Subject: driving base for a learning robot

Hello,

Our library's maker club wants a small wheeled robot that learns to find its way round a room by trial and error. Please design its driving base. We need one robot, so count on one a year. It should be cheap, and members must be able to mend it and add to it with hand tools.

It works indoors, on dry tables and lino. It should drive at 25 mm/s or more, in steps of 1 mm or finer, turn on the spot and get over the 2 mm edge of a floor mat. It must look for obstacles from 50 mm to 3 m away, from hard left to hard right, within a second. We will later add a light body of our own, about 150 g.

It lives in a box measuring 270 x 150 x 120 mm inside, wiring included. Bare, it should weigh under 450 g, because it will fall off a table one day.

Everything should run on 5 V and draw 3.75 W while driving and looking, for 3 hours on a charge. We charge with phone chargers (USB micro-B) and load programs through a USB mini-B lead. The learning runs on a laptop, over a Bluetooth serial link. We also want a USB-A outlet that gives a small accessory 0.3 A while the robot drives, and four free inputs for touch sensors.

One switch must cut every load, and a short circuit must do no harm. Plugs will be pulled and pushed a lot: allow 35 N on a USB plug and 20 N on smaller ones.

I assume that you have the usual prototype shop and suppliers: machining, sheet metal, welding, printing, woodwork, casting, moulding, wire work, circuit boards and catalogue parts.

Regards,
the maker club

---

**What the robot has to carry and push**

The pieces add up to about 395 g, over my first budget of 350 g. With the 150 g body the robot weighs 0.545 x 9.81 = 5.4 N. I expect the centre of mass about 40 mm behind the axle. With the tail support 118 mm behind it, the wheels carry 78/118, or two thirds: 1.8 N each, and 1.8 N on the tail. Apart from a fall, the hardest loads come from hands: 35 N on USB plugs and 20 N on small ones. One robot pays for no moulds or dies, so I use catalogue parts and pieces made straight from a drawing.

**Moving in known steps**

1. *Two driven wheels and a tail ball.* Four driven wheels would add two motors at 0.2 A each. The 5 V draw rises from 0.75 to 1.15 A and the cell's from 1.1 to 1.7 A, so 4.5 Ah lasts 2.6 h, short of 3 h. A swivel castor kicks the tail sideways when the robot reverses. A ball has no trail.

2. *Geared steppers, 5 V, 63.68:1.* DC motors would need encoders to know their travel. A stepper counts: 32 x 63.68 = 2,038 steps a turn, or 0.06 mm each on a 38 mm wheel. At 15 rpm that wheel runs at 30 mm/s. A 30 mm wheel would give 24 mm/s and miss the target.

3. *Wheels straight on the motor shafts.* The motor's plain bush carries the wheel, which saves an axle and bearings. The tread's middle is 7.7 mm out from the ears' face and the bush only 2.3 mm long. I accept that for 1.8 N. The printed rims take bought rubber tyres, which peel off to bare the motor screws.

4. *A hollow 25.4 mm polypropylene ball in a turned polypropylene socket.* It runs dry and snaps past a lip 0.25 mm narrower than itself. A collar under a 2 mm ABS plate holds the socket.

| Axis | Needs | Has |
|---|---|---|
| Each wheel, 2 mm edge | 1.8 N x 8.5 mm + 0.27 N ball drag x 17 mm = 20 mN·m | 34 mN·m at slow steps |
| Head pan | about 0.9e-5 kg·m² x 730 rad/s² = 7 mN·m, plus lead drag | 60 mN·m steady, 180 at stall |

**A floor that takes screws anywhere**

5. *Base plate of 6 mm plywood, 220 x 100 mm.* Members can drill it and screw into it by hand. It holds about 115 cm³, or some 75 g. Aluminium of this thickness, which the motors' edge screws need, would weigh 310 g and break the mass limit.

6. *Motors in notches, screwed to the plate's edges.* The can's centre lies at mid-thickness, 27 mm above the floor. The shaft sits 8 mm lower, at the wheel's 19 mm radius, so no motor brackets are needed. A 3 mm screw in the edge has 1.5 mm of wood on either side. In 4 mm plywood it would have 0.5 mm and split it.

**A flat cell under a one-sided deck**

7. *A 3.75 V, 4.5 Ah pouch cell, 68 x 76 x 6 mm.* Three hours at 3.75 W take 11.3 Wh. Four 2 Ah AA rechargeables hold 9.6 Wh, while this cell holds 16.9 Wh. A fall, or a drill or long screw through base or deck, could pierce its soft pouch and set it alight. Labels on the deck above the cell and under the base below it tell members to take it out before drilling or screwing. The cell also needs a hard case that withstands a fall and a screw's point and leaves it room to swell; the walls have to be worked out and tested, within the 450 − 395 = 55 g left for all changes, and the rail and the module's seat must make room for them.

8. *The deck stands on one rail, at the left.* A second rail would stop the cell from sliding out to the right once its adhesive strips are pulled. There is 3.8 mm between cell and deck, which swelling shares with the leads. A 20 N pull on the right motor plug, 64 mm from the deck's outer edge, loads two screws 9 mm from that edge with 20 x 64/9 = 142 N in all, of which the front one may take most, as the plug lies ahead of both. They pass through the 10 mm rail into the base.

**One sensor that looks round**

9. *An ultrasonic rangefinder on a micro servo.* Its cone is 15 degrees wide, so fixed sensors would need twelve to cover the half circle. The servo turns 180 degrees at 500 deg/s in 0.36 s. It stands between two steel corner braces and turns a small plywood shelf. A post on the shelf takes the tug of the sensor's leads, so its plug doesn't work loose.

**Boards, plugs and power**

10. *Printed seats under the boards.* The right driver's motor socket overhangs the deck, so its seat has a 4.5 mm foot. At the screw recesses a 20 N pull gives about 345 N·mm / 35 mm³ = 10 MPa. A 1.6 mm foot would see 55 MPa, more than PETG bears. The foot ends 4 mm behind its screws, which must hold about 420/4 = 105 N, nearly all on one of them with 4.9 mm in the deck. That hold has to be worked out and tested, and the foot lengthened if it fails. On the left seat the pull passes within 3 mm of the screws, so a 1.6 mm foot serves.

11. *One 5 V rail.* The power module charges the cell and makes 5 V. Its own USB-A socket is taken off, as the main switch wouldn't cut it. A 1.2 A self-resetting fuse and a 3 A main switch lie ahead of every load, on a board under a window at the left edge. A strip at the tail shares out 5 V and carries the USB-A outlet.

12. *Leads.* Motors, servo, sensor, radio and cell unplug. The motor and servo leads run under the deck. Leads between boards are soldered and arch freely, which is easy to alter and easy to snag. They still need ties that keep them clear of the head and the later body.

**Making one**

- Base, deck, rail and shelf: routed plywood. Inner corners have a 2 mm radius, and the edge holes are drilled in a jig.
- Driver seats, controller seat and lead post: PETG filament prints, laid so that layers follow the loaded profile or the posts stand up. The module seat is ABS, for the module's warmth.
- Rims: resin prints, for the shaft flats and fine ribs.
- Ball socket: turned, seat first. Tail plate: laser-cut. Switch stalk: bent copper wire, lacquered.
- Driver boards, supply strip and switch board: etched FR4.
- Bought: motors, servo, horn, braces, tyres, ball, sensor, controller, radio, cell, power module, switches, connectors, labels and screws, and also the driver chips, fuse and single resistors, which aren't drawn.

**Putting it together**

1. Screw the steppers into their notches and fit the wheels.
2. Drop in the ball socket, screw down the tail plate and snap in the ball from below.
3. Fit the braces and glue the servo between them.
4. Glue on the rail. Fit the switch board from below, then the supply strip, cell and power module, whose USB-A socket is unsoldered first. Stick a warning label under the base, below the cell.
5. Stick the other label on the deck, screw seats and boards to it, lay the motor and servo leads over the cell and screw the deck down.
6. Fit the motor plugs, stalk and controller switch, then the head with its sensor.
7. Solder the remaining leads. Plug in servo and radio, and the cell last, so nothing is soldered live.

For service, the motor plugs come out and two screws free the deck, which then lifts as far as its soldered leads allow.

**Check against the email**

| Target | Verdict |
|---|---|
| 270 x 150 x 120 mm | met: about 240 x 132 x 90 with the head at its worst angle, leads to about 101 high |
| Under 450 g | to be weighed: about 395 g by estimate without the cell's case and the other changes still to be drawn, which must together stay under 55 g; a fall off a table is to be tested |
| 150 g body | met: base stress at the notches 0.4 MPa, where plywood bears 20 MPa or more; wear of the wheels' bushes to be tested |
| 25 mm/s, 1 mm steps | speed to be tested: 30 mm/s if the motors, weaker at 15 rpm than at slow steps, still give the 0.27 x 19 = 5 mN·m that a flat floor takes; steps met: 0.06 mm in one direction; gear play on reversing to be tested |
| Turn on the spot | met, but slow: 117π/30 = 12 s a turn |
| 2 mm edge | wheel torque met at a crawl; grip and the ball's own climb to be tested, as the wheels need a friction coefficient near 0.7 |
| 50 mm to 3 m, half circle in 1 s | range met by rating (20 mm to 4 m); time to be tested: at the sensor's usual 60 ms a reading, 12 readings take 0.72 s, if the servo makes its steps, 0.03 s at full speed and 0.01 s to start and stop, in the pauses between echoes; lead slack to be tested too |
| 5 V, 3.75 W, 3 h | to be tested: 4.5/1.1 = 4.1 h with a new cell, 3 h at 73% of its capacity |
| Micro-B, mini-B, Bluetooth | met |
| 0.3 A outlet while driving | missed by a little: the 5 V rail gives 1 A steadily, so 1 − 0.75 = 0.25 A is left; a stalled servo can trip the fuse. The power module must give 0.75 + 0.3 = 1.05 A or more steadily and, with some to spare, 0.48 for motors and boards + 0.7 for the starting servo + 0.3 = 1.48 A for moments; the fuse has to be chosen anew to hold the steady current when warm |
| Four free inputs | met: A0 to A3 |
| One switch, short circuits | switch missed: it cuts every load on the robot's own supply, but a program lead left in still feeds the controller, sensor and radio, and the other loads too unless the controller switch is open. The main switch needs a second pole to break the program lead's 5 V, which takes a mini-B inlet wired through it in place of the controller's own. Short circuits to be tested: the fuse and the cell's protection board should stop them |
| 35 N and 20 N plugs | to be tested with many pulls and pushes, and no hand steadying the board |
| Dry tables and lino | met: 0.54 N of ball drag on 3.6 N of wheel load needs a friction coefficient of 0.15; dry rubber has 0.5 or more |
| Mending and adding by hand | met for all that is screwed, plugged or soldered; whether the glued rims and servo come off unharmed is to be tested, or spares must be supplied |
| Cheap | not costed: the parts have to be priced before release, and the club asked for its limit |

Weak spots I accept: a slipping wheel goes unnoticed, because nothing measures the robot's travel. The tail sweeps a 175 mm radius. To load a program, the controller switch is opened and the radio pulled out. That switch stands on a wire and must be held between two fingers to be set.

I haven't yet drawn the cell's case with the changed rail and module seat, the two-pole main switch with its inlet, the ties for the leads between boards or the stronger power module with its fuse, so the model that follows lacks them. I won't release it before they are all in.

design.py (build123d, millimetres) builds the pieces and their assembly, and ends with product, the parts list, where each made piece names the folder of its shop programs. Its other words: bodies: what moves as one, the first standing still; joins: how the copies of a body hold; joints: a tree, each at 0 in the pose drawn; holds_by: the pair that keeps a setting, or hand, or load; couples: gears, screws, belts and cables; rolls: how it runs on the floor; cables: drawn only; order: each copy with the way it comes from, and how far; show: about six seconds of the product at work; along: threaded on before the wire is fixed; in_place: wound, tied or threaded where it sits; carries: the load of its use; yearly: how many are made in a year; spec: the ratings, loads, sizes and flows of such a product; drives: what moves each axis. Part 1 of 3:

FILE: design.py
"""Movement unit: a plywood robot base with two stepper wheels, a tail ball and a panning rangefinder.

+x points to the nose, +y to the robot's left; the origin lies on the floor under the middle of the axle.
"""
from math import acos, atan2, cos, degrees, radians, sin, sqrt, tan

from build123d import *


LOW = (Align.CENTER, Align.CENTER, Align.MIN)
HIGH = (Align.CENTER, Align.CENTER, Align.MAX)
SIDES = (-1, 1)  # right, left

# Stepper 28BYJ-48; z = 0 is the front of its ears, the cap lies at -y
CAN_D, CAN_H, CAN_WALL = 28, 19, 0.8
EAR_PITCH, EAR_W, EAR_HOLE = 35, 7, 4.2
SHAFT_OFFSET, SHAFT_D, SHAFT_L, SHAFT_FLATS, SHAFT_FLATS_L = 8, 5, 10, 3, 6
BOSS_D, BOSS_H = 9, 1.5
CAP_W, CAP_OUT, CAP_L, CAP_WALL, CAP_LIP = 14.6, 17, 17.5, 1, 1.8
CAP_SHOULDER_W, CAP_SHOULDER_OUT, CAP_LEAD_Z = 17.6, 13.8, -3
STAKES, STAKE_W = 4, 2.4  # lugs of the cup, staked into notches of the cover
CLAW_T, CLAWS, CLAW_BORE, CLAW_L, CLAW_ROOT, CLAW_TIP = 0.7, 8, 10, 3.7, 2.2, 0.9
BOBBIN_D, BOBBIN_H, BOBBIN_BORE, BOBBIN_WALL, WINDING_D = 25, 4.2, 11.8, 0.5, 23
MAGNET_D, MAGNET_BORE, MAGNET_L = 9.4, 6, 10
TERMINAL_W, TERMINAL_L, TERMINAL_T, TERMINAL_OUT = 11.6, 13.6, 0.8, 15
GEAR_PLATE_T, GEAR_PIN_D, GEAR_FACE, GEAR_GAP = 0.6, 1, 1.2, 0.15
STEPPER_STAGES = [(9, 32, 0.25), (11, 22, 0.3), (9, 26, 0.3), (10, 31, 0.3)]  # pinion, wheel, module: 63.68 to 1
FIRST_GEAR_ANGLE, THIRD_GEAR_ANGLE = -37, -26  # from the rotor and from the output
PRESSURE_ANGLE, TOOTH_SHIFT, BACKLASH, PIN_PLAY = 20, 0.4, 0.04, 0.06
CAN_BORE = CAN_D - 2 * CAN_WALL
STATOR_Z = CAN_WALL - CAN_H
PHASE_H = BOBBIN_H + 2 * CLAW_T
GEAR_PLATE_Z = STATOR_Z + 2 * PHASE_H
STEPPER_LEVELS = [GEAR_PLATE_Z + GEAR_PLATE_T + 0.1 + k * (GEAR_FACE + GEAR_GAP) for k in range(4)]
GEAR_TOP = -CAN_WALL - 0.1

# Wheel; z = 0 is its inner side
TYRE_D, TYRE_W, TYRE_SHOULDER = 38, 11, 2
LUGS, TREAD_DEPTH, TREAD_GAP, TREAD_DROP, CROWN_GROOVE_W, CROWN_GROOVE_DEPTH = 24, 0.9, 1.3, 2.2, 0.8, 0.6
TYRE_CORE_D, TYRE_CORE_W, TYRE_CORE_DEPTH, TYRE_STRETCH = 28.5, 2.5, 7, 0.6
RIM_D, RIM_LIP_D, DISH_D, DISH_DEPTH = 22.5, 17.5, 15.8, 1.8
RIM_BED_D, RIM_FLANGE_T, RIM_WALL, RIM_WEB, RIM_BOSS_D = 19, 1.2, 1.5, 1.4, 8.4
DOME_D, DOME_H, HUB_D, HUB_PROUD, HUB_HOLE = 11.4, 1.6, 4.6, 2, 2.6
BED_RIBS, BED_RIB_D = 6, 1.6  # on the rim's bed: they key the tyre
VENTS, VENT_CIRCLE, VENT_W, VENT_ANGLE = 12, 13.8, 1, 14
HUB_RIBS, HUB_RIB_W = 6, 0.9
WHEEL_GAP, SHAFT_PLAY, LEAD_IN = 2.2, 0.2, 0.4  # from the ears' face; glue gap on the shaft

# Plywood
PLY = 6
BASE_L, BASE_W, NOSE = 220, 100, 53
NOTCH_W, NOTCH_DEPTH = 28.6, 20
ROUTER_R = 2  # in the notches' corners
DECK_L, DECK_W, DECK_X = 45, 90, -50
POST_X, POST_Y, POST_PROUD = -54, -22, 3.5  # a screw that stands proud as a post
RAIL_L, RAIL_W, RAIL_H, RAIL_SCREW_PITCH = 30, 18, 10, 12  # holds the deck clear of the cell, which has room to swell
SHELF_L, SHELF_W, SHELF_AHEAD = 30, 45, 3  # its rear edge leaves the horn's screw free
WELL_L, WELL_W, WELL_X, WELL_Y = 46, 17, -104, 37.5  # window over the switch board
AXLE_Z = TYRE_D / 2
MOTOR_Z = AXLE_Z + SHAFT_OFFSET
BASE_Z = MOTOR_Z - PLY / 2
BASE_TOP = BASE_Z + PLY
DECK_Z = BASE_TOP + RAIL_H
DECK_TOP = DECK_Z + PLY
RAIL_X, RAIL_Y = DECK_X - (DECK_L - RAIL_L) / 2, (DECK_W - RAIL_W) / 2
DECK_SCREWS = [(RAIL_X + side * RAIL_SCREW_PITCH / 2, RAIL_Y) for side in SIDES]

# Screws: diameter, length, head diameter, head height
EAR_SCREW = (3, 12, 6, 1.5)
POST_SCREW = (3, 8, 6, 1.5)  # in a blind hole; even driven flush it ends 1.8 above the cell
PLATE_SCREW = (3, 14, 5.6, 2.4)  # on a washer
DECK_SCREW = (2.9, 19, 5.5, 2.4)
SMALL_SCREW = (2.2, 6.5, 4.2, 1.8)  # for the shelf, the boards and their seats
MODULE_SEAT_SCREW = (2.2, 13, 4.2, 1.8)
NANO_SCREW = (1.6, 6, 2.4, 0.8)  # its small head clears the header
HORN_SCREW = (2, 5, 4, 1.6)
WASHER_D, WASHER_T, WASHER_BORE = 7, 0.5, 3.2
NUT_FLATS, NUT_HEX_H, NUT_H, NUT_COLLAR_D = 5.5, 2.4, 4, 5.2
SCREW_HOLE, PILOT, EAR_PILOT_DEPTH = 3.4, 2.2, 12
SMALL_HOLE, SMALL_PILOT, PLASTIC_PILOT, NANO_PILOT = 2.4, 1.5, 1.8, 1.3
POST_HOLE_DEPTH = POST_SCREW[1] - POST_PROUD

# Tail ball and its socket
TAIL_X = -118  # on the centre line
BALL_D, BALL_WALL, BALL_PLAY = 25.4, 1, 0.1  # one-inch roll-on ball
SOCKET_D, SHOULDER_Z, NECK_D, NECK_BORE, NECK_Z, SOCKET_EDGE = 30, 36, 25, 22, 41, 0.5
LIP_DROP, LIP_D, LIP_TOP, LIP_ROOT = 2.4, 27, 2, 6  # a thin lip, 0.25 narrower than the ball, that a thumb springs open with about 25 N
THROAT_D, NECK_DEPTH, COLLAR_D, COLLAR_T, SOCKET_PLAY = 16, 15, 35, 2, 0.4
TAIL_PLATE_L, TAIL_PLATE_W, TAIL_PLATE_T, TAIL_PLATE_X, TAIL_PLATE_R = 48, 44, 2, -122, 2
TAIL_SCREWS = [(x, side * 16) for x in (-140, -104) for side in SIDES]

# Servo SG90; z = 0 is its underside, z its output axis
HEAD_X, HEAD_POSE, HEAD_SWING = 29, -38, 90
SERVO_L, SERVO_W, SERVO_H, SERVO_WALL, SERVO_R, SERVO_SEAM = 22.2, 11.8, 31, 0.9, 0.8, 0.2
SERVO_FLOOR_H, SERVO_CASE_H, SERVO_LID_H, SERVO_COLLAR_H, SERVO_TURRET_D = 4.5, 18, 24.5, 28.5, 6.4
TAB_L, TAB_T, TAB_PITCH, TAB_HOLE, TAB_SLIT = 32.2, 2.4, 27.8, 2, 1.1
SPLINE_D, SPLINE_TEETH, SPLINE_HOLE_DEPTH = 4.8, 21, 4.5
SERVO_TEETH = [(10, 47), (10, 38), (8, 32), (7, 23)]  # pinion, wheel: 235 to 1
SERVO_PIN_X, SERVO_MOTOR_X = -5.4, -11.1
SERVO_LEVELS = [(18.1, 19.2), (19.4, 20.8), (21, 23.2), (23.9, 27.5)]  # of the four meshes
SERVO_MOTOR_D, SERVO_MOTOR_FLATS, SERVO_MOTOR_L, SERVO_MOTOR_BOSS = 9.8, 8, 12, 3.6
POT_D, POT_H, SERVO_BOARD_W, SERVO_BOARD_Z, SERVO_LEAD_Z = 9, 4.5, 7, 2.4, 3
STOP_D, STOP_H, STOP_R, STOP_OVERRUN, POT_KEY_L, POT_FLAT = 1, 0.5, 3.4, 3, 2, 0.25
CASE_SCREW_D, CASE_SCREW_L, CASE_SCREW_IN, CASE_POST_D = 1, 21, 1.3, 2.2
HORN_HUB_D, HORN_TOP, HORN_T, HORN_L, HORN_TIP_D, HORN_WEB = 7, 34, 1.5, 17, 4.6, 1
HORN_HOLES, HORN_HOLE = (10, 15), 2.3
SERVO_MID = SERVO_W / 2 - SERVO_L / 2
SERVO_DECK_Z = SERVO_CASE_H - SERVO_WALL
CASE_SCREWS = [(SERVO_MID + a * (SERVO_L / 2 - CASE_SCREW_IN), b * (SERVO_W / 2 - CASE_SCREW_IN)) for a in SIDES for b in SIDES]

# Servo bracket, a stock corner brace
BRACKET_LEG, BRACKET_W, BRACKET_T, BRACKET_R, BRACKET_CORNER = 20, 17, 1.5, 1.5, 3
BRACKET_HOLE, BRACKET_HOLE_AT, BRACKET_SINK = 4.5, 13.5, 6.5
BRACKET_RIB_R, BRACKET_RIB_AT = 3, 2.4  # rib pressed across the bend; its axis, from the corner
BRACKET_X = 23
BRACKET_SCREWS = [(BRACKET_X, side * (SERVO_W / 2 + BRACKET_HOLE_AT)) for side in SIDES]

# Pin headers, 2.54 mm pitch
PITCH, PIN_W, PIN_OUT, PIN_TAIL, PIN_HOLE, BOARD_T = 2.54, 0.64, 6, 3, 1, 1.6
PIN_TIP = PITCH + PIN_OUT
PIN_GRIP = PIN_W - 0.04  # the hole that a pin is pressed into
HOUSING_L, CONTACT_W, CONTACT_DEPTH = 14, 2, 2  # crimp housing, whose contacts grip the insulation
RADIO_SOCKET_H, RADIO_SOCKET_DEPTH = 8.5, 6.5

# Rangefinder HC-SR04; z = 0 is the front of its board, y = 0 its lower edge
SONAR_W, SONAR_H, SONAR_AHEAD, SONAR_HOLE, SONAR_HOLE_IN = 45, 20, 20, 1.8, 1.9
TRANSDUCER_D, TRANSDUCER_L, TRANSDUCER_PITCH, TRANSDUCER_MOUTH, TRANSDUCER_WALL = 16, 12, 26, 12.6, 0.6
MESH_T, MESH_PITCH, MESH_HOLE = 0.2, 1.1, 0.6
CRYSTAL_L, CRYSTAL_W, CRYSTAL_H, CRYSTAL_Y = 10.4, 3.8, 3.5, 17.4
SOLDER_D, SOLDER_H = 1.8, 0.8
SONAR_PIN_Y, SONAR_PIN_BACK, SONAR_PIN_UP = 1.5, 3.8, 8
SONAR_PIN_Z = PIN_W / 2 - BOARD_T - SONAR_PIN_BACK
SONAR_PLUG_Y = SONAR_PIN_Y + PITCH / 2

# Post behind the rangefinder's plug, to which its leads are tied
LEAD_POST_W, LEAD_POST_T, LEAD_POST_PLAY, LEAD_POST_FOOT_W, LEAD_POST_FOOT_L, LEAD_POST_PITCH = 9.6, 2.5, 0.1, 22, 9, 16
TIE_W, TIE_T, TIE_HEAD, TIE_Y = 2.5, 1, (5, 4.7, 3.6), 18.5
LEAD_POST_Z = SONAR_PIN_Z - PITCH / 2 - LEAD_POST_PLAY
LEAD_POST_SCREWS = [(side * LEAD_POST_PITCH / 2, LEAD_POST_Z - LEAD_POST_FOOT_L / 2) for side in SIDES]

# Cell, 3.75 V 4,500 mAh
CELL_L, CELL_T, CELL_X, CELL_R = 68, 6, -58, 1.5
CELL_W = 76  # from the plate's right edge
TAPE_T, TAPE_LAP, ROLL_LAP = 0.3, 5, 14
ROLL_L, ROLL_D, ROLL_X, ROLL_OUT, ROLL_Z, FLAP_L, FLAP_DROP = 66, 7, -62, 0.5, 6.5, 22, 2.5
GUARD_L, GUARD_W, GUARD_T = 58, 4, 1  # protection board
ADHESIVE_W, ADHESIVE_T, ADHESIVE_TAB, ADHESIVE_ROWS = 12, 0.2, 5, (-38, -24)  # stretch-release strips under the cell, with tabs at its rear
LABEL_L, LABEL_W, LABEL_T, LABEL_AT = 40, 16, 0.15, (-50, -36)  # warning labels, on the deck above the cell and under the base below it

# Controller, Arduino Nano; z = 0 is its parts side, the pins point to +z
NANO_L, NANO_W, NANO_ROWS, NANO_PINS, NANO_X, NANO_Y = 43.2, 17.8, 15.24, 15, -38, 31
NANO_CHIP_W, NANO_CHIP_T, MINI_USB_W, MINI_USB_L, MINI_USB_H, MINI_USB_OUT = 7, 1, 7.7, 9.2, 3.9, 1.8
NANO_HOLE, NANO_HOLES = 1.8, [(a * NANO_ROWS / 2, b * (NANO_PINS + 1) * PITCH / 2) for a in SIDES for b in SIDES]
NANO_RISE, NANO_POST_D, NANO_RIB_W, NANO_RIB_H, NANO_SEAT_SCREWS = 5, 3.8, 1.6, 3, [(0, -15), (0, 7.5)]  # its seat

# Driver board; y = 0 is the edge beside the motor socket
DRIVER_W, DRIVER_L = 20.5, 38.5
NETWORK_Y, NETWORK_PINS, NETWORK_T, NETWORK_H, NETWORK_HOLE = 2, 7, 2.2, 3.2, 0.8
XH_Y, XH_PITCH, XH_WAYS, XH_ENDS, XH_D, XH_H, XH_FRONT, XH_WALL, XH_FLOOR, XH_PLUG_H = 8, 2.5, 5, 4.9, 5.8, 7, 3.4, 0.8, 2, 9.8  # JST XH: keyed wall at +y, way 1 at -x
INPUT_Y, INPUTS, POWER_X, POWER_Y = 36, 7, -8, 29
DRIVER_SEATS = [((-18, -25, 47), 37, 19), ((-72, 7, 47.5), -33, 54)]  # place, turn and tilt, right and left
DRIVER_HOLES = [(side * 7.3, 17.5) for side in SIDES]

# Printed seats. A driver's bears its board from just behind the motor socket's pins
FOOT_T, SEAT_T, SEAT_W, SEAT_FROM, SEAT_TO, SEAT_LEG_IN, SEAT_EDGE = 1.6, 5, 19.5, 9.5, 21, 1.5, 0.8
RIGHT_FOOT_T, FOOT_SINK = 4.5, 4.6  # the right foot bears the pull on a plug that overhangs the deck; its screws' heads are sunk
DRIVER_FEET = [(11, RIGHT_FOOT_T, 31, [(-6.5, 27), (0, 27)]), (5, FOOT_T, 24, [(-5, 19), (5, 19)])]  # thickness of leg and foot, where the foot ends, and its screws; right and left

# Radio HC-05; y = 0 is its lower edge
RADIO_W, RADIO_L, RADIO_PINS, RADIO_X, RADIO_Y = 16, 37, 6, -117.5, 33
MODEM_W, MODEM_L, MODEM_T, ANTENNA_L, ANTENNA_TRACK = 13, 27, 0.8, 4.5, 0.6

# USB-A socket (mouth 12.5 x 5.1), at the tail as a 5 V outlet
USB_W, USB_H, USB_L, USB_WALL, USB_BACK = 13.1, 5.7, 13.5, 0.3, 4
USB_LEG_PITCH, USB_LEG_Y, USB_LEG_HOLE, USB_TAG_Y = 13.14, 10.3, 2.3, 13  # holes of the stock right-angle socket (Molex 67643, Connfly DS1095)
USB_LEG_W, USB_TAG_W, USB_TAG_T, USB_BAY_W, USB_BAY_Y = 1.5, 0.7, 0.4, 10, 11.5  # the tags come down in a bay at its rear
OUTLET_Y, OUTLET_OUT = -33, 3
OUTLET_SLOT_L, OUTLET_SLOT_W = 6, 17  # in the plate, under the supply strip: room for the outlet's solder joints

# Power-bank module; y = 0 is its lower edge. It charges through the USB micro-B socket at its upper end
MODULE_W, MODULE_T, MODULE_SEAT, MODULE_TILT = 17.5, 1, (-89, -16, 40), 20
MODULE_L, MODULE_CHIP_Y, MODULE_HOLES = 26.5, 18.3, [(side * 6.1, 23.3) for side in SIDES]
MICRO_USB_W, MICRO_USB_L, MICRO_USB_H, MICRO_USB_OUT, MICRO_USB_MOUTH = 7.5, 5.4, 2.5, 0.7, (6.9, 1.85)
MODULE_SHELF_Z, MODULE_SHELF_T, MODULE_REST_L, MODULE_SEAT_SCREWS_Y = 8, 1.6, 4, (4, 21)  # its seat: a wall behind the cell and a shelf over it

# Supply strip: it carries the outlet, and has a pair of holes for its feed and for each load
STRIP_L, STRIP_ENDS, STRIP_ROWS, STRIP_FEED_X = 19, (-42, 22), 9, 7.5
STRIP_TAPS = {"controller": -14, "left driver": -4, "right driver": 6}
STRIP_SCREWS = [(0, side * 17) for side in SIDES]
STALK_HOLE = 1.8

# Switch board, screwed under the well: main switch, fuse, and sockets for the cell, the radio and the servo
SWITCH_BOARD_L, SWITCH_BOARD_W, SWITCH_BOARD_SCREWS = 67, 23, [(side * 30, 0) for side in SIDES]
MAIN_AT, CELL_SOCKET_AT, SERVO_HEADER_AT, CELL_WAYS, SERVO_WAYS = (-1, 4), (13, 3.5), (20.5, 3.5), 3, 3
LEAD_ROW_Y, LEAD_GROUPS = -5.5, {"controller": (0.25, 4), "module": (11.75, 4), "strip": (19.75, 2)}  # middle and number of holes
MAIN_L, MAIN_W, MAIN_H, MAIN_FRAME_T, MAIN_LEVER, MAIN_TRAVEL, MAIN_SLOT_DEPTH = 12.7, 6.9, 8, 0.2, (4, 3, 4), 4, 1
MAIN_PITCH, MAIN_PIN_W, MAIN_PIN_T, MAIN_HOLE = 4.7, 1.2, 0.4, 1.6

# Controller switch on its stalk, which carries only its weight: it is held between two fingers to be set
STALK_D, STALK_FOOT, STALK_RISE, STALK_TOP, STALK_LEAN, STALK_R = 1.5, 4, 27, 8, 16, 5
SWITCH_L, SWITCH_W, SWITCH_H, SWITCH_WAYS, SWITCH_ROWS, SWITCH_TILT = 14.2, 9.9, 5.5, 5, 7.62, 16
SWITCH_LEG, SWITCH_LEG_W, SWITCH_LEG_T, SLIDER_W, SLIDER_SLOT = 4, 0.6, 0.3, 1.4, 4

# Hot-melt glue
BEAD_L, BEAD_H, BEAD_PITCH = 14, 4, 26  # two fillets behind the rangefinder

# Leads
LEAD_D, THIN_D = 1.1, 0.8
WRAP_L, WRAP_T = 11, 0.8  # four turns of tape, tight round a motor's leads
SLEEVE_D, SLEEVE_ON_PIN, SLEEVE_ON_LEAD = 1.7, 3, 5  # heat-shrink over the solder joints of the head's leads


def row(count, pitch=PITCH):
    """Evenly spaced places about 0."""
    return [(k - (count - 1) / 2) * pitch for k in range(count)]


def polar(radius, angle):
    return Vector(radius * cos(radians(angle)), radius * sin(radians(angle)))


def bearing(a, b):
    return degrees(atan2(b.Y - a.Y, b.X - a.X))


def turned(outline):
    """A half section of (radius, z) points, to revolve about z."""
    with BuildSketch(Plane.XZ) as section:
        with BuildLine():
            Polyline(*outline, close=True)
        make_face()
    return section.sketch


# Gear trains

def toothed(teeth, module, shift):
    """An involute gear's outline, with a tooth on +x."""
    pitch_r, alpha = teeth * module / 2, radians(PRESSURE_ANGLE)
    base_r, root_r = pitch_r * cos(alpha), pitch_r + (shift - 1.25) * module
    tip_r = pitch_r + (shift + (0.8 if shift > 0 else 1)) * module
    start_r = max(base_r, root_r)

    def half(radius):
        roll = acos(min(base_r / radius, 1))
        return 90 / teeth + degrees((shift * module * tan(alpha) - BACKLASH / 4) / pitch_r + tan(alpha) - alpha - tan(roll) + roll)

    flank = [start_r, (start_r + tip_r) / 2, tip_r]
    edges = []
    for k in range(teeth):
        at = 360 * k / teeth
        for side in SIDES:
            edges.append(Edge.make_three_point_arc(*[polar(r, at + side * half(r)) for r in flank]))
            if start_r > root_r:
                edges.append(Edge.make_line(polar(root_r, at + side * half(start_r)), polar(start_r, at + side * half(start_r))))
        edges.append(Edge.make_line(polar(tip_r, at - half(tip_r)), polar(tip_r, at + half(tip_r))))
        edges.append(Edge.make_line(polar(root_r, at + half(start_r)), polar(root_r, at + 360 / teeth - half(start_r))))
    outline = Face(Wire(edges))
    return outline if outline.normal_at().Z > 0 else -outline


def pinion_face(stage, z):
    return Pos(0, 0, z) * toothed(stage[0], stage[2], TOOTH_SHIFT)


def wheel_face(stage, z):
    return Pos(0, 0, z) * toothed(stage[1], stage[2], -TOOTH_SHIFT)


def meshed(axes, stages, output_turn=0):
    """The place of each gear of a train, motor first, turned so that its teeth fall into the next one's gaps."""
    turns = [output_turn]
    for (pinion, wheel, _), here, there in reversed(list(zip(stages, axes, axes[1:]))):
        way = bearing(there, here)
        turns.insert(0, way + 180 + 180 / pinion + (way - turns[0]) * wheel / pinion)
    return [Location(axis, turn % 360) for axis, turn in zip(axes, turns)]


def stepper_axes():
    first, second, third, fourth = [(pinion + wheel) * module / 2 for pinion, wheel, module in STEPPER_STAGES]
    output = Vector(0, SHAFT_OFFSET)
    one, three = polar(first, FIRST_GEAR_ANGLE), output + polar(fourth, THIRD_GEAR_ANGLE)
    span = (three - one).length
    two = one + polar(second, bearing(one, three) - degrees(acos((second**2 + span**2 - third**2) / (2 * second * span))))
    return [Vector(0, 0), one, two, three, output]


STEPPER_AXES = stepper_axes()
SERVO_AXES = [Vector(x, 0) for x in (SERVO_MOTOR_X, SERVO_PIN_X, 0, SERVO_PIN_X, 0)]
SERVO_STAGES = [(p, w, 2 * (b - a).length / (p + w)) for (p, w), a, b in zip(SERVO_TEETH, SERVO_AXES, SERVO_AXES[1:])]


# Places

MOTORS = [Location(Plane((0, side * (BASE_W / 2 + CAN_WALL), MOTOR_Z), (side, 0, 0), (0, side, 0))) for side in SIDES]
WHEELS = [motor * Pos(0, SHAFT_OFFSET, WHEEL_GAP) for motor in MOTORS]
SERVO = Pos(HEAD_X, 0, BASE_TOP)
HEAD = SERVO * Rot(0, 0, HEAD_POSE)
SONAR = HEAD * Location(Plane((SONAR_AHEAD, 0, HORN_TOP + PLY), (0, 1, 0), (1, 0, 0)))
SONAR_PLUG = SONAR * Pos(0, SONAR_PLUG_Y, SONAR_PIN_Z) * Rot(-90, 0, 0)
CELL = Pos(CELL_X, (CELL_W - BASE_W) / 2, BASE_TOP + ADHESIVE_T)
NANO = Pos(NANO_X, NANO_Y, DECK_TOP + NANO_RISE)
NANO_SEAT = Pos(NANO_X, NANO_Y, DECK_TOP)
DRIVERS = [Pos(*at) * Rot(0, 0, turn) * Rot(tilt, 0, 0) for at, turn, tilt in DRIVER_SEATS]
DRIVER_STANDS = [Pos(*at[:2], DECK_TOP) * Rot(0, 0, turn) for at, turn, _ in DRIVER_SEATS]
DECK_FEET_SCREWS = [tuple((place * Pos(*at)).position)[:2] for place, screws in zip([*DRIVER_STANDS, NANO_SEAT], [*(feet for *_, feet in DRIVER_FEET), NANO_SEAT_SCREWS])
                    for at in screws]
SHELF_FOOT_SCREWS = [(SONAR_AHEAD + z, x) for x, z in LEAD_POST_SCREWS]
WELL = Pos(WELL_X, WELL_Y, BASE_Z)
RADIO = Pos(RADIO_X, RADIO_Y, BASE_Z + RADIO_SOCKET_H + PITCH) * Rot(90, 0, 0)
SERVO_HEADER = WELL * Pos(*SERVO_HEADER_AT) * Rot(0, 0, 90)
RADIO_HOLES = [(RADIO_X - WELL_X + x, RADIO_Y - WELL_Y) for x in row(RADIO_PINS)]  # state, RXD, TXD, ground, 5 V, enable
MAIN_HOLES = [(MAIN_AT[0] + x, MAIN_AT[1]) for x in row(3, MAIN_PITCH)]
CELL_HOLES = [(CELL_SOCKET_AT[0] + x, CELL_SOCKET_AT[1]) for x in row(CELL_WAYS, XH_PITCH)]  # plus, thermistor, minus
SERVO_HOLES = [(SERVO_HEADER_AT[0], SERVO_HEADER_AT[1] + y) for y in row(SERVO_WAYS)]  # signal, 5 V, ground
LEAD_HOLES = {name: [(middle + x, LEAD_ROW_Y) for x in row(count, XH_PITCH)] for name, (middle, count) in LEAD_GROUPS.items()}
WELL_SCREWS = [(WELL_X + x, WELL_Y + y) for x, y in SWITCH_BOARD_SCREWS]
MODULE = Pos(*MODULE_SEAT) * Rot(MODULE_TILT, 0, 0)
MODULE_STAND = Pos(MODULE_SEAT[0] - MODULE_W / 2, MODULE_SEAT[1], BASE_TOP)
MODULE_SEAT_SCREWS = [tuple((MODULE_STAND * Pos(SEAT_T / 2, y)).position)[:2] for y in MODULE_SEAT_SCREWS_Y]
USB_LEGS = [(x, USB_LEG_Y) for x in row(2, USB_LEG_PITCH)]
USB_TAGS = [(x, USB_TAG_Y) for x in (-3.5, -1, 1, 3.5)]  # 5 V, two data lines, ground
STRIP_X = NOSE - BASE_L + STRIP_L / 2
STRIP = Pos(STRIP_X, 0, BASE_TOP)
OUTLET_ON_STRIP = Pos(-STRIP_L / 2 - OUTLET_OUT, OUTLET_Y, BOARD_T) * Rot(0, 0, -90)
OUTLET_LEGS, OUTLET_TAGS = ([tuple((OUTLET_ON_STRIP * Pos(*at)).position)[:2] for at in holes] for holes in (USB_LEGS, USB_TAGS))
OUTLET_SLOT = tuple((STRIP * OUTLET_ON_STRIP * Pos(0, (USB_LEG_Y + USB_TAG_Y) / 2)).position)[:2]
STRIP_HOLES = {"feed": [(STRIP_FEED_X, y) for _, y in OUTLET_TAGS[::3]],
               **{tap: [(side * STRIP_ROWS / 2, y) for side in SIDES] for tap, y in STRIP_TAPS.items()}}  # 5 V, ground
TAIL_END_SCREWS = [(STRIP_X + x, y) for x, y in STRIP_SCREWS]
STALK = STRIP * Pos(*STRIP_HOLES["controller"][0])
STALK_KNEE = Vector(-STALK_RISE * tan(radians(STALK_LEAN)), 0, STALK_FOOT + STALK_RISE)
STALK_TIP = STALK_KNEE + Vector(0, 0, STALK_TOP)
SWITCH_POLE = row(SWITCH_WAYS)[-1]
SWITCH = STALK * Pos(STALK_TIP) * Rot(SWITCH_TILT, 0, 0) * Pos((STALK_D + SWITCH_LEG_T + SWITCH_ROWS) / 2, -SWITCH_POLE, 1)
NETWORK_HOLES = [(x, NETWORK_Y) for x in row(NETWORK_PINS)]
XH_HOLES = [(x, XH_Y) for x in row(XH_WAYS, XH_PITCH)]  # blue, pink, yellow, orange, red (5 V)
INPUT_HOLES = [(x, INPUT_Y) for x in row(INPUTS)]
POWER_HOLES = [(POWER_X, POWER_Y + y) for y in row(2)]  # 5 V, ground


# Chassis

def make_base_plate():
    with BuildPart() as plate:
        with BuildSketch():
            with Locations((NOSE - BASE_L / 2, 0)):
                Rectangle(BASE_L, BASE_W)
            with Locations(*[(0, side * BASE_W / 2) for side in SIDES]):
                RectangleRounded(NOTCH_W, 2 * NOTCH_DEPTH, ROUTER_R, mode=Mode.SUBTRACT)  # for the steppers' cans
            with Locations((WELL_X, WELL_Y)):
                RectangleRounded(WELL_L, WELL_W, ROUTER_R, mode=Mode.SUBTRACT)
            with Locations(OUTLET_SLOT):
                RectangleRounded(OUTLET_SLOT_L, OUTLET_SLOT_W, ROUTER_R, mode=Mode.SUBTRACT)
        extrude(amount=PLY)
        with Locations((TAIL_X, 0, PLY)):
            CounterBoreHole((SOCKET_D + SOCKET_PLAY) / 2, (COLLAR_D + SOCKET_PLAY) / 2, COLLAR_T)  # seat of the ball socket
        with Locations(*BRACKET_SCREWS, *TAIL_SCREWS):
            Hole(SCREW_HOLE / 2)
        with Locations(*DECK_SCREWS):
            Hole(PILOT / 2)
        with Locations(*WELL_SCREWS, *TAIL_END_SCREWS):
            Hole(SMALL_PILOT / 2)
        with Locations(*MODULE_SEAT_SCREWS):
            Hole(SMALL_HOLE / 2)
        for side in SIDES:
            with Locations(*[Plane((x, side * BASE_W / 2, PLY / 2), z_dir=(0, -side, 0)) for x in row(2, EAR_PITCH)]):
                Cylinder(PILOT / 2, EAR_PILOT_DEPTH, align=LOW, mode=Mode.SUBTRACT)
    return plate.part


def make_deck():
    with BuildPart() as deck:
        with BuildSketch():
            Rectangle(DECK_L, DECK_W)
        extrude(amount=PLY)
        with Locations((POST_X - DECK_X, POST_Y, PLY)):
            Hole(PILOT / 2, POST_HOLE_DEPTH)
        with Locations(*[(x - DECK_X, y) for x, y in DECK_FEET_SCREWS]):
            Hole(SMALL_PILOT / 2)
        with Locations(*[(x - DECK_X, y) for x, y in DECK_SCREWS]):
            Hole(SCREW_HOLE / 2)
    return deck.part


def make_deck_rail():
    with BuildPart() as rail:
        with BuildSketch():
            Rectangle(RAIL_L, RAIL_W)
        extrude(amount=RAIL_H)
        with GridLocations(RAIL_SCREW_PITCH, 0, 2, 1):
            Hole(PILOT / 2)
    return rail.part


def bracket_rib(radius):
    """A round-topped ridge that runs across the bend at 45 degrees."""
    with BuildPart() as rib:
        with BuildSketch(Plane((0, 0, 0), (1, 0, 0), (0, -1, 1))):
            with Locations((0, BRACKET_RIB_AT)):
                Circle(radius)
                Rectangle(2 * radius, BRACKET_RIB_AT, align=(Align.CENTER, Align.MAX))
        extrude(amount=BRACKET_LEG / 2, both=True)
    return rib.part


def make_bracket():
    """The upright's outer face lies on y = 0."""
    with BuildPart() as bracket:
        with BuildSketch(Plane.YZ) as section:
            Rectangle(BRACKET_LEG, BRACKET_T, align=(Align.MIN, Align.MIN))
            Rectangle(BRACKET_T, BRACKET_LEG, align=(Align.MIN, Align.MIN))
            fillet(section.vertices().sort_by_distance((BRACKET_T, BRACKET_T))[0], BRACKET_R)
            fillet(section.vertices().sort_by_distance((0, 0))[0], BRACKET_R + BRACKET_T)
        extrude(amount=BRACKET_W / 2, both=True)
        chamfer(bracket.edges().filter_by(Axis.Z).group_by(Axis.Y)[-1] + bracket.edges().filter_by(Axis.Y).group_by(Axis.Z)[-1], BRACKET_CORNER)
        with BuildPart():
            add(bracket_rib(BRACKET_RIB_R))
            with Locations((0, BRACKET_T, BRACKET_T)):
                Box(BRACKET_W, BRACKET_LEG, BRACKET_LEG, align=(Align.CENTER, Align.MIN, Align.MIN), mode=Mode.INTERSECT)
        add(bracket_rib(BRACKET_RIB_R - BRACKET_T), mode=Mode.SUBTRACT)
        with Locations((0, BRACKET_HOLE_AT, BRACKET_T)):
            Hole(BRACKET_HOLE / 2)
        with Locations(Plane((0, BRACKET_T, BRACKET_HOLE_AT), z_dir=(0, 1, 0))):
            CounterSinkHole(BRACKET_HOLE / 2, BRACKET_SINK / 2, BRACKET_T, 90)
    return bracket.part


def make_head_shelf():
    """z is the pan axis."""
    with BuildPart() as shelf:
        with BuildSketch():
            with Locations((SHELF_AHEAD + SHELF_L / 2, 0)):
                Rectangle(SHELF_L, SHELF_W)
        extrude(amount=PLY)
        with Locations(*[(x, 0) for x in HORN_HOLES], *SHELF_FOOT_SCREWS):
            Hole(SMALL_PILOT / 2)
    return shelf.part


# Printed seats

def driver_seat(seat, feet):
    """z = 0 is the deck; the board's lower edge lies over the x axis."""
    ((_, _, height), _, tilt), (leg_t, foot_t, foot_end, foot_screws) = seat, feet
    rise, first = height - DECK_TOP, polar(SEAT_FROM, tilt)
    with BuildPart() as stand:
        with BuildSketch(Plane.YZ):
            with Locations(Location((first.X, rise + first.Y), tilt)):
                RectangleRounded(SEAT_TO - SEAT_FROM, SEAT_T, SEAT_EDGE, align=(Align.MIN, Align.MAX))  # back
            with Locations((first.X + SEAT_LEG_IN, 0)):
                Rectangle(leg_t, rise + first.Y, align=(Align.MIN, Align.MIN))  # leg
                Rectangle(foot_end - first.X - SEAT_LEG_IN, foot_t, align=(Align.MIN, Align.MIN))
            Rectangle(foot_end, SEAT_T, align=(Align.MIN, Align.MAX), mode=Mode.SUBTRACT)
        extrude(amount=SEAT_W / 2, both=True)
        with Locations(*[(x, y, FOOT_T) for x, y in foot_screws]):
            Hole(SMALL_HOLE / 2, FOOT_T)
            Cylinder(FOOT_SINK / 2, foot_t, align=LOW, mode=Mode.SUBTRACT)
        with Locations(*[Pos(0, 0, rise) * Rot(tilt, 0, 0) * Pos(*at) for at in DRIVER_HOLES]):
            Hole(PLASTIC_PILOT / 2, SMALL_SCREW[1] + FOOT_T)
    return stand.part


def make_right_driver_seat():
    return driver_seat(DRIVER_SEATS[0], DRIVER_FEET[0])


def make_left_driver_seat():
    return driver_seat(DRIVER_SEATS[1], DRIVER_FEET[1])


def make_controller_seat():
    """z = 0 is the deck; four posts meet the Arduino Nano's holes."""
    width, length = (2 * half + NANO_POST_D for half in NANO_HOLES[-1])
    with BuildPart() as seat:
        with BuildSketch():
            RectangleRounded(width, length, NANO_POST_D / 2)
            with Locations((0, length / 2)):
                Rectangle(MINI_USB_W + 1, 2 * MINI_USB_L, mode=Mode.SUBTRACT)
        extrude(amount=FOOT_T)
        with GridLocations(NANO_ROWS, 0, 2, 1):
            Box(NANO_RIB_W, length - NANO_POST_D, NANO_RIB_H, align=LOW)
        with Locations(*NANO_HOLES):
            Cylinder(NANO_POST_D / 2, NANO_RISE, align=LOW)
            Hole(NANO_PILOT / 2)
        with Locations(*NANO_SEAT_SCREWS):
            Hole(SMALL_HOLE / 2)
    return seat.part


def make_module_seat():
    """z = 0 is the base plate and x = 0 the wall's rear. The shelf lies between the module and the cell, with air above and below it."""
    board = Pos(MODULE_W / 2, 0, MODULE_SEAT[2] - BASE_TOP) * Rot(MODULE_TILT, 0, 0)
    length, top = MODULE_L * cos(radians(MODULE_TILT)) + SEAT_T / 4, MODULE_SEAT[2] - BASE_TOP + MODULE_L
    with BuildPart() as seat:
        with BuildSketch(Plane.YZ):
            with Locations((0, MODULE_SHELF_Z)):
                Rectangle(length, MODULE_SHELF_T, align=(Align.MIN, Align.MIN))
                Rectangle(MODULE_REST_L, top, align=(Align.MIN, Align.MIN))
            with Locations((length, MODULE_SHELF_Z)):
                Rectangle(SEAT_T + 1, top, align=(Align.MAX, Align.MIN))
        extrude(amount=MODULE_W)
        split(bisect_by=Plane(board), keep=Keep.BOTTOM)
        fillet(seat.edges().filter_by(Axis.X).sort_by(Axis.Z)[-1], SEAT_EDGE)
        Box(SEAT_T, length, MODULE_SHELF_Z, align=(Align.MIN, Align.MIN, Align.MIN))
        with Locations(*[board * Pos(*at) for at in MODULE_HOLES]):
            Hole(PLASTIC_PILOT / 2, SMALL_SCREW[1])
        with Locations(*[(SEAT_T / 2, y) for y in MODULE_SEAT_SCREWS_Y]):
            Cylinder(PLASTIC_PILOT / 2, MODULE_SHELF_Z, align=LOW, mode=Mode.SUBTRACT)
    return seat.part


def make_lead_post():
    """In the rangefinder's frame: y = 0 is the shelf."""
    with BuildPart() as post:
        with Locations((0, 0, LEAD_POST_Z)):
            Box(LEAD_POST_W, SONAR_H, LEAD_POST_T, align=(Align.CENTER, Align.MIN, Align.MAX))
            Box(LEAD_POST_FOOT_W, FOOT_T, LEAD_POST_FOOT_L, align=(Align.CENTER, Align.MIN, Align.MAX))
        with Locations(*[Plane((x, FOOT_T, z), z_dir=(0, 1, 0)) for x, z in LEAD_POST_SCREWS]):
            Hole(SMALL_HOLE / 2)
    return post.part


# Tail ball

SEAT_R = BALL_D / 2 + BALL_PLAY
MOUTH_R = sqrt(SEAT_R**2 - LIP_DROP**2)
THROAT_Z = sqrt(SEAT_R**2 - (THROAT_D / 2) ** 2)
SOCKET_COLLAR, SOCKET_SHOULDER, SOCKET_TOP = (z - BALL_D / 2 for z in (BASE_TOP, SHOULDER_Z, NECK_Z))
SOCKET_END = -LIP_DROP - SOCKET_EDGE
SHOULDER_BEVEL = 1.5


def make_ball_socket():
    """The origin is the ball's centre; the lip closes below its equator."""
    with BuildPart() as socket:
        revolve(turned([
            (0, SOCKET_END), (LIP_D / 2, SOCKET_END), (LIP_D / 2, LIP_TOP), (SOCKET_D / 2, LIP_ROOT),
            (SOCKET_D / 2, SOCKET_COLLAR - COLLAR_T), (COLLAR_D / 2, SOCKET_COLLAR - COLLAR_T), (COLLAR_D / 2, SOCKET_COLLAR), (SOCKET_D / 2, SOCKET_COLLAR),
            (SOCKET_D / 2, SOCKET_SHOULDER - SHOULDER_BEVEL), (SOCKET_D / 2 - SHOULDER_BEVEL, SOCKET_SHOULDER), (NECK_D / 2, SOCKET_SHOULDER),
            (NECK_D / 2, SOCKET_TOP - SOCKET_EDGE), (NECK_D / 2 - SOCKET_EDGE, SOCKET_TOP), (0, SOCKET_TOP)]), Axis.Z)
        Sphere(SEAT_R, mode=Mode.SUBTRACT)
        with Locations((0, 0, SOCKET_END)):
            Cone(MOUTH_R + SOCKET_EDGE / 2, MOUTH_R, SOCKET_EDGE, align=LOW, mode=Mode.SUBTRACT)  # leads the ball in
        with Locations((0, 0, SOCKET_TOP)):
            CounterBoreHole(THROAT_D / 2, NECK_BORE / 2, NECK_DEPTH)
    return socket.part


def make_tail_ball():
    with BuildPart() as ball:
        Sphere(BALL_D / 2)
        Sphere(BALL_D / 2 - BALL_WALL, mode=Mode.SUBTRACT)
    return ball.part


def make_tail_plate():
    """Holds the socket's collar down; z is the socket's axis."""
    with BuildPart() as plate:
        with BuildSketch():
            with Locations((TAIL_PLATE_X - TAIL_X, 0)):
                RectangleRounded(TAIL_PLATE_L, TAIL_PLATE_W, TAIL_PLATE_R)
        extrude(amount=TAIL_PLATE_T)
        Hole((SOCKET_D + SOCKET_PLAY) / 2)
        with Locations(*[(x - TAIL_X, y) for x, y in TAIL_SCREWS]):
            Hole(SCREW_HOLE / 2)
    return plate.part


# Wheel

def bed_ribs():
    with BuildSketch(Plane.XY.offset(RIM_FLANGE_T)) as ribs:
        with PolarLocations(RIM_BED_D / 2, BED_RIBS):
            Circle(BED_RIB_D / 2)
    return ribs.sketch


def make_rim():
    dish, tip = TYRE_W - DISH_DEPTH, TYRE_W + HUB_PROUD
    shaft_end = SHAFT_L - WHEEL_GAP
    with BuildPart() as rim:
        revolve(turned([
            (0, 0), (RIM_BOSS_D / 2, 0), (RIM_BOSS_D / 2, dish - RIM_WEB), (RIM_BED_D / 2 - RIM_WALL, dish - RIM_WEB), (RIM_BED_D / 2 - RIM_WALL, 0),
            (RIM_D / 2 - LEAD_IN, 0), (RIM_D / 2, LEAD_IN), (RIM_D / 2, RIM_FLANGE_T), (RIM_BED_D / 2, RIM_FLANGE_T),
            (RIM_BED_D / 2, TYRE_W - RIM_FLANGE_T), (RIM_D / 2, TYRE_W - RIM_FLANGE_T), (RIM_D / 2, TYRE_W),
            (RIM_LIP_D / 2, TYRE_W), (DISH_D / 2, dish), (DOME_D / 2, dish), (DOME_D / 2 - LEAD_IN, dish + DOME_H),
            (HUB_D / 2, tip - 1), (HUB_D / 2, tip - LEAD_IN), (HUB_D / 2 - LEAD_IN, tip), (0, tip)]), Axis.Z)
        extrude(bed_ribs(), amount=TYRE_W - 2 * RIM_FLANGE_T)
        with BuildSketch(Plane.XZ) as rib:
            with BuildLine():
                Polyline((0, dish), (DOME_D / 2 - 1, dish), (DOME_D / 2 - 1, dish + DOME_H + 0.6), (HUB_D / 2 - LEAD_IN, tip - 0.5), (0, tip - 0.5), close=True)
            make_face()
        one_rib = extrude(rib.sketch, amount=HUB_RIB_W / 2, both=True, mode=Mode.PRIVATE)
        with PolarLocations(0, HUB_RIBS):
            add(one_rib)
        with BuildSketch(Plane.XY.offset(dish)):
            with PolarLocations(VENT_CIRCLE / 2, VENTS):
                SlotCenterToCenter(VENT_CIRCLE * sin(radians(VENT_ANGLE / 2)), VENT_W, rotation=90)
        extrude(amount=-RIM_WEB, mode=Mode.SUBTRACT)
        with BuildSketch():  # takes the 28BYJ-48's 5 mm shaft with two flats
            Circle((SHAFT_D + SHAFT_PLAY) / 2)
            Rectangle(RIM_BOSS_D, SHAFT_FLATS + SHAFT_PLAY, mode=Mode.INTERSECT)
        extrude(amount=shaft_end, mode=Mode.SUBTRACT)
        Cylinder((SHAFT_D + SHAFT_PLAY) / 2, shaft_end - SHAFT_FLATS_L + LEAD_IN, align=LOW, mode=Mode.SUBTRACT)
        Cone((SHAFT_D + SHAFT_PLAY) / 2 + LEAD_IN, (SHAFT_D + SHAFT_PLAY) / 2, LEAD_IN, align=LOW, mode=Mode.SUBTRACT)
        Hole(HUB_HOLE / 2)
    return rim.part


def tyre_core():
    """The ring that hollows the tyre from its inner side."""
    with BuildPart() as core:
        revolve(turned([(TYRE_CORE_D / 2 - TYRE_CORE_W / 2, 0), (TYRE_CORE_D / 2 + TYRE_CORE_W / 2, 0),
                        (TYRE_CORE_D / 2 + TYRE_CORE_W / 3, TYRE_CORE_DEPTH), (TYRE_CORE_D / 2 - TYRE_CORE_W / 3, TYRE_CORE_DEPTH)]), Axis.Z)
    return core.part


def make_tyre():
    crown, bed = TYRE_D / 2, (RIM_BED_D - TYRE_STRETCH) / 2
    with BuildPart() as tyre:
        revolve(turned([(RIM_D / 2, 0), (crown, 0), (crown, TYRE_W), (RIM_D / 2, TYRE_W), (RIM_D / 2, TYRE_W - RIM_FLANGE_T),
                        (bed, TYRE_W - RIM_FLANGE_T), (bed, RIM_FLANGE_T), (RIM_D / 2, RIM_FLANGE_T)]), Axis.Z)
        fillet(tyre.edges().filter_by(GeomType.CIRCLE).sort_by(SortBy.RADIUS)[-2:], TYRE_SHOULDER)
        with BuildSketch(Plane.XZ.shift_origin((0, 0, TYRE_W / 2))):
            with Locations((crown, 0)):
                Rectangle(2 * CROWN_GROOVE_DEPTH, CROWN_GROOVE_W)
        revolve(axis=Axis.Z, mode=Mode.SUBTRACT)
        for side in SIDES:  # two rows of blocks, half a pitch apart
            with BuildSketch(Plane.XZ.shift_origin((0, 0, TYRE_W / 2)), mode=Mode.PRIVATE) as gap:
                with BuildLine():
                    Polyline((crown - TREAD_DEPTH, 0), (crown + 1, 0), (crown + 1, side * TYRE_W / 2), (crown - TREAD_DROP, side * TYRE_W / 2),
                             (crown - TREAD_DEPTH, side * (TYRE_W / 2 - TYRE_SHOULDER)), close=True)
                make_face()
            cutter = extrude(gap.sketch, amount=TREAD_GAP / 2, both=True, mode=Mode.PRIVATE)
            with PolarLocations(0, LUGS, side * 90 / LUGS):
                add(cutter, mode=Mode.SUBTRACT)
        add(tyre_core(), mode=Mode.SUBTRACT)
        extrude(bed_ribs(), amount=TYRE_W - 2 * RIM_FLANGE_T, mode=Mode.SUBTRACT)  # where the rim's ribs sink into the rubber
    return tyre.part


# Stepper

def stakes():
    with BuildSketch() as lugs:
        with PolarLocations(CAN_D / 2, STAKES, 180 / STAKES):
            Rectangle(4 * CAN_WALL, STAKE_W)
        Circle(CAN_BORE / 2, mode=Mode.SUBTRACT)
        Circle(CAN_D / 2, mode=Mode.INTERSECT)
    return lugs.sketch


def make_stepper_cup():
    with BuildPart() as cup:
        with Locations((0, 0, -CAN_H)):
            Cylinder(CAN_D / 2, CAN_H - CAN_WALL, align=LOW)
        fillet(cup.edges().group_by(Axis.Z)[0], CAN_WALL)
        with Locations((0, 0, STATOR_Z)):
            Cylinder(CAN_BORE / 2, CAN_H, align=LOW, mode=Mode.SUBTRACT)
            Cylinder(GEAR_PIN_D / 2, STEPPER_LEVELS[1] - STATOR_Z, align=LOW)  # the rotor's pin
        with Locations((0, -CAN_D / 2, CAP_WALL - CAP_L)):
            Box(CAP_W - 2 * CAP_WALL, CAN_D / 2, CAN_H, align=LOW, mode=Mode.SUBTRACT)  # window under the cap
        extrude(stakes(), amount=-CAN_WALL)
    return cup.part


def make_stepper_cover():
    with BuildPart() as cover:
        with BuildSketch():
            Circle(CAN_D / 2)
            SlotCenterToCenter(EAR_PITCH, EAR_W)
            Rectangle(CAP_W - 2 * CAP_WALL, CAP_OUT - CAP_LIP, align=(Align.CENTER, Align.MAX))
        extrude(amount=-CAN_WALL)
        extrude(stakes(), amount=-CAN_WALL, mode=Mode.SUBTRACT)
        with GridLocations(EAR_PITCH, 0, 2, 1):
            Hole(EAR_HOLE / 2)
        with Locations(STEPPER_AXES[-1]):
            Cylinder(BOSS_D / 2, BOSS_H, align=LOW)  # the plain bush that carries the wheel
            Hole((SHAFT_D + PIN_PLAY) / 2)
    return cover.part


def make_stepper_cap():
    with BuildPart() as cap:
        with Locations((0, -CAP_OUT, 0)):
            Box(CAP_W, CAP_OUT / 2, CAP_L, align=(Align.CENTER, Align.MIN, Align.MAX))
        fillet(cap.faces().sort_by(Axis.Y)[0].edges(), 0.8)
        with BuildSketch(Plane.XY.offset(CAP_LEAD_Z)):
            RectangleRounded(CAP_SHOULDER_W, 2 * CAP_SHOULDER_OUT, 1)
            Rectangle(CAP_SHOULDER_W, CAP_OUT, align=(Align.CENTER, Align.MAX), mode=Mode.INTERSECT)
        extrude(amount=-CAP_L - CAP_LEAD_Z)
        Cylinder(CAN_D / 2, CAN_H, align=HIGH, mode=Mode.SUBTRACT)
        Box(CAP_W - 2 * CAP_WALL, 2 * (CAP_OUT - CAP_LIP), CAN_WALL, align=HIGH, mode=Mode.SUBTRACT)  # for the cover's tongue
        with Locations((0, 0, -CAN_WALL)):
            Box(CAP_W - 2 * CAP_WALL, 2 * (CAP_OUT - CAP_WALL), CAP_L - CAP_WALL - CAN_WALL, align=HIGH, mode=Mode.SUBTRACT)
        with Locations((0, -CAP_OUT, CAP_LEAD_Z)):
            Box(XH_WAYS * LEAD_D + 1, 2 * CAP_WALL, LEAD_D + 0.6, mode=Mode.SUBTRACT)  # way out for the five leads
    return cap.part


def claws():
    """The poles of one ring, rising from z = 0."""
    with BuildPart() as poles:
        with BuildSketch(*[Plane(polar(CLAW_BORE / 2 + 0.05, a), polar(1, a + 90), polar(1, a)) for a in range(0, 360, 360 // CLAWS)]):
            Polygon((-CLAW_ROOT / 2, 0), (CLAW_ROOT / 2, 0), (CLAW_TIP / 2, CLAW_T + CLAW_L), (-CLAW_TIP / 2, CLAW_T + CLAW_L), align=None)
        extrude(amount=CLAW_T)
    return poles.part


def make_claw_ring():
    with BuildPart() as ring:
        Cylinder(CAN_BORE / 2, CLAW_T, align=LOW)
        Hole(CLAW_BORE / 2)
        add(claws())
    return ring.part


def make_middle_rings():
    """Two claw rings, welded back to back a quarter of a pitch apart."""
    with BuildPart() as rings:
        Cylinder(CAN_BORE / 2, 2 * CLAW_T)
        Hole(CLAW_BORE / 2)
        with Locations(Rot(180, 0, 180 / CLAWS), Rot(0, 0, -90 / CLAWS)):
            add(claws())
    return rings.part


def make_bobbin():
    with BuildPart() as bobbin:
        with BuildSketch(Plane.XY, Plane.XY.offset(BOBBIN_H - BOBBIN_WALL)):
            Circle(BOBBIN_D / 2)
        extrude(amount=BOBBIN_WALL)
        with Locations((0, 0, BOBBIN_H)):
            Box(TERMINAL_W - 2, TERMINAL_OUT - TERMINAL_T, BOBBIN_WALL, align=(Align.CENTER, Align.MAX, Align.MAX))  # lug for the terminal board
        Cylinder(BOBBIN_BORE / 2 + BOBBIN_WALL, BOBBIN_H, align=LOW)
        Hole(BOBBIN_BORE / 2)
    return bobbin.part

def make_winding():
    with BuildPart() as winding:
        with BuildSketch(Plane.XY.offset(BOBBIN_WALL)):
            Circle(WINDING_D / 2)
            Circle(BOBBIN_BORE / 2 + BOBBIN_WALL, mode=Mode.SUBTRACT)
        extrude(amount=BOBBIN_H - 2 * BOBBIN_WALL)
    return winding.part


def make_terminal_board():
    with BuildPart() as board:
        with Locations((0, -TERMINAL_OUT, CAP_LEAD_Z + 1)):
            Box(TERMINAL_W, TERMINAL_T, TERMINAL_L, align=(Align.CENTER, Align.MIN, Align.MAX))
        with BuildSketch(Plane.XZ.offset(TERMINAL_OUT)):
            with Locations((0, STATOR_Z + PHASE_H)):
                with GridLocations(3.5, PHASE_H, 3, 2):
                    Circle(0.8)  # solder on the windings' ends and taps
        extrude(amount=0.5)
    return board.part


def make_gear_plate():
    with BuildPart() as plate:
        with Locations((0, 0, GEAR_PLATE_Z)):
            Cylinder(CAN_BORE / 2, GEAR_PLATE_T, align=LOW)
        Hole(MAGNET_BORE / 2 - 1)
        for axis, level in zip(STEPPER_AXES[1:4], STEPPER_LEVELS):
            with Locations(axis + Vector(0, 0, GEAR_PLATE_Z)):
                Cylinder(GEAR_PIN_D / 2, -CAN_WALL - GEAR_PLATE_Z, align=LOW)
                Cylinder(GEAR_PIN_D / 2 + 0.2, level - GEAR_PLATE_Z - 0.05, align=LOW)  # shoulder under the gear
        with Locations(STEPPER_AXES[-1] + Vector(0, 0, GEAR_PLATE_Z)):
            Cylinder(GEAR_PIN_D / 2, STEPPER_LEVELS[2] + 0.5 - GEAR_PLATE_Z, align=LOW)
    return plate.part


def make_rotor_magnet():
    with BuildPart() as magnet:
        with BuildSketch(Plane.XY.offset(STATOR_Z + PHASE_H)):
            Circle(MAGNET_D / 2)
            Circle(MAGNET_BORE / 2, mode=Mode.SUBTRACT)
        extrude(amount=MAGNET_L / 2, both=True)
    return magnet.part


def make_rotor_pinion():
    with BuildPart() as pinion:
        with Locations((0, 0, STATOR_Z + 0.1)):
            Cylinder(MAGNET_BORE / 2, 2 * PHASE_H - 0.2, align=LOW)
            Cylinder(MAGNET_BORE / 4, STEPPER_LEVELS[0] - STATOR_Z - 0.1, align=LOW)
        extrude(pinion_face(STEPPER_STAGES[0], STEPPER_LEVELS[0]), amount=GEAR_FACE)
        Hole((GEAR_PIN_D + PIN_PLAY) / 2)
    return pinion.part


def make_stepper_gear(k):
    """Double gear k: the wheel of stage k under the pinion of the next."""
    low = STEPPER_LEVELS[k - 1]
    with BuildPart() as gear:
        extrude(wheel_face(STEPPER_STAGES[k - 1], low), amount=GEAR_FACE)
        extrude(pinion_face(STEPPER_STAGES[k], low + GEAR_FACE), amount=GEAR_FACE + GEAR_GAP)
        with Locations((0, 0, low)):
            Cylinder(GEAR_PIN_D - 0.1, GEAR_TOP - low, align=LOW)
        Hole((GEAR_PIN_D + PIN_PLAY) / 2)
    return gear.part


def make_output_gear():
    with BuildPart() as gear:
        extrude(wheel_face(STEPPER_STAGES[3], STEPPER_LEVELS[3]), amount=GEAR_TOP - STEPPER_LEVELS[3])
        with Locations((0, 0, STEPPER_LEVELS[0])):
            Cylinder(SHAFT_FLATS / 2, STEPPER_LEVELS[3] - STEPPER_LEVELS[0], align=LOW)
            Cylinder((GEAR_PIN_D + PIN_PLAY) / 2, STEPPER_LEVELS[3] - STEPPER_LEVELS[0], align=LOW, mode=Mode.SUBTRACT)
        with Locations((0, 0, GEAR_TOP)):
            Box(SHAFT_FLATS, SHAFT_FLATS, GEAR_FACE - 0.2, align=HIGH, mode=Mode.SUBTRACT)
    return gear.part


def make_stepper_shaft():
    with BuildPart() as shaft:
        with Locations((0, 0, GEAR_TOP)):
            Cylinder(SHAFT_D / 2, SHAFT_L - GEAR_TOP, align=LOW)
            Box(SHAFT_FLATS, SHAFT_FLATS, GEAR_FACE - 0.2, align=HIGH)  # square in the output gear
        chamfer(shaft.edges().group_by(Axis.Z)[-1], LEAD_IN)
        with Locations(*[(0, side * (SHAFT_FLATS + SHAFT_D) / 2, SHAFT_L) for side in SIDES]):
            Box(SHAFT_D, SHAFT_D, SHAFT_FLATS_L, align=HIGH, mode=Mode.SUBTRACT)
    return shaft.part


# Servo

def servo_shell(low, high, room_low, room_high):
    """One tier of the case, with its room, corner posts and screw holes."""
    with BuildPart() as shell:
        with BuildSketch(Plane.XY.offset(low)):
            with Locations((SERVO_MID, 0)):
                RectangleRounded(SERVO_L, SERVO_W, SERVO_R)
        extrude(amount=high - low)
        chamfer(shell.edges().group_by(Axis.Z)[0] + shell.edges().group_by(Axis.Z)[-1], SERVO_SEAM)
        with BuildSketch(Plane.XY.offset(room_low)):
            with Locations((SERVO_MID, 0)):
                Rectangle(SERVO_L - 2 * SERVO_WALL, SERVO_W - 2 * SERVO_WALL)
            with Locations(*CASE_SCREWS):
                Circle(CASE_POST_D / 2, mode=Mode.SUBTRACT)
        extrude(amount=room_high - room_low, mode=Mode.SUBTRACT)
        with Locations(*CASE_SCREWS):
            Cylinder(CASE_SCREW_D / 2, CASE_SCREW_L + 1, align=LOW, mode=Mode.SUBTRACT)
            Cylinder(CASE_SCREW_D - 0.1, SERVO_WALL, align=LOW, mode=Mode.SUBTRACT)
    return shell.part


def make_servo_floor():
    with BuildPart() as floor:
        add(servo_shell(0, SERVO_FLOOR_H, SERVO_WALL, SERVO_FLOOR_H))
        with Locations((SERVO_W / 2, 0, SERVO_LEAD_Z)):
            Box(2 * SERVO_WALL, 3 * LEAD_D + 0.6, LEAD_D + 0.5, mode=Mode.SUBTRACT)  # way out for the ribbon
    return floor.part


def make_servo_case():
    with BuildPart() as case:
        add(servo_shell(SERVO_FLOOR_H, SERVO_CASE_H, SERVO_FLOOR_H, SERVO_DECK_Z))
        for x, d in ((SERVO_MOTOR_X, SERVO_MOTOR_BOSS), (SERVO_PIN_X, GEAR_PIN_D), (0, GEAR_PIN_D + PIN_PLAY)):
            with Locations((x, 0)):
                Hole(d / 2)
    return case.part
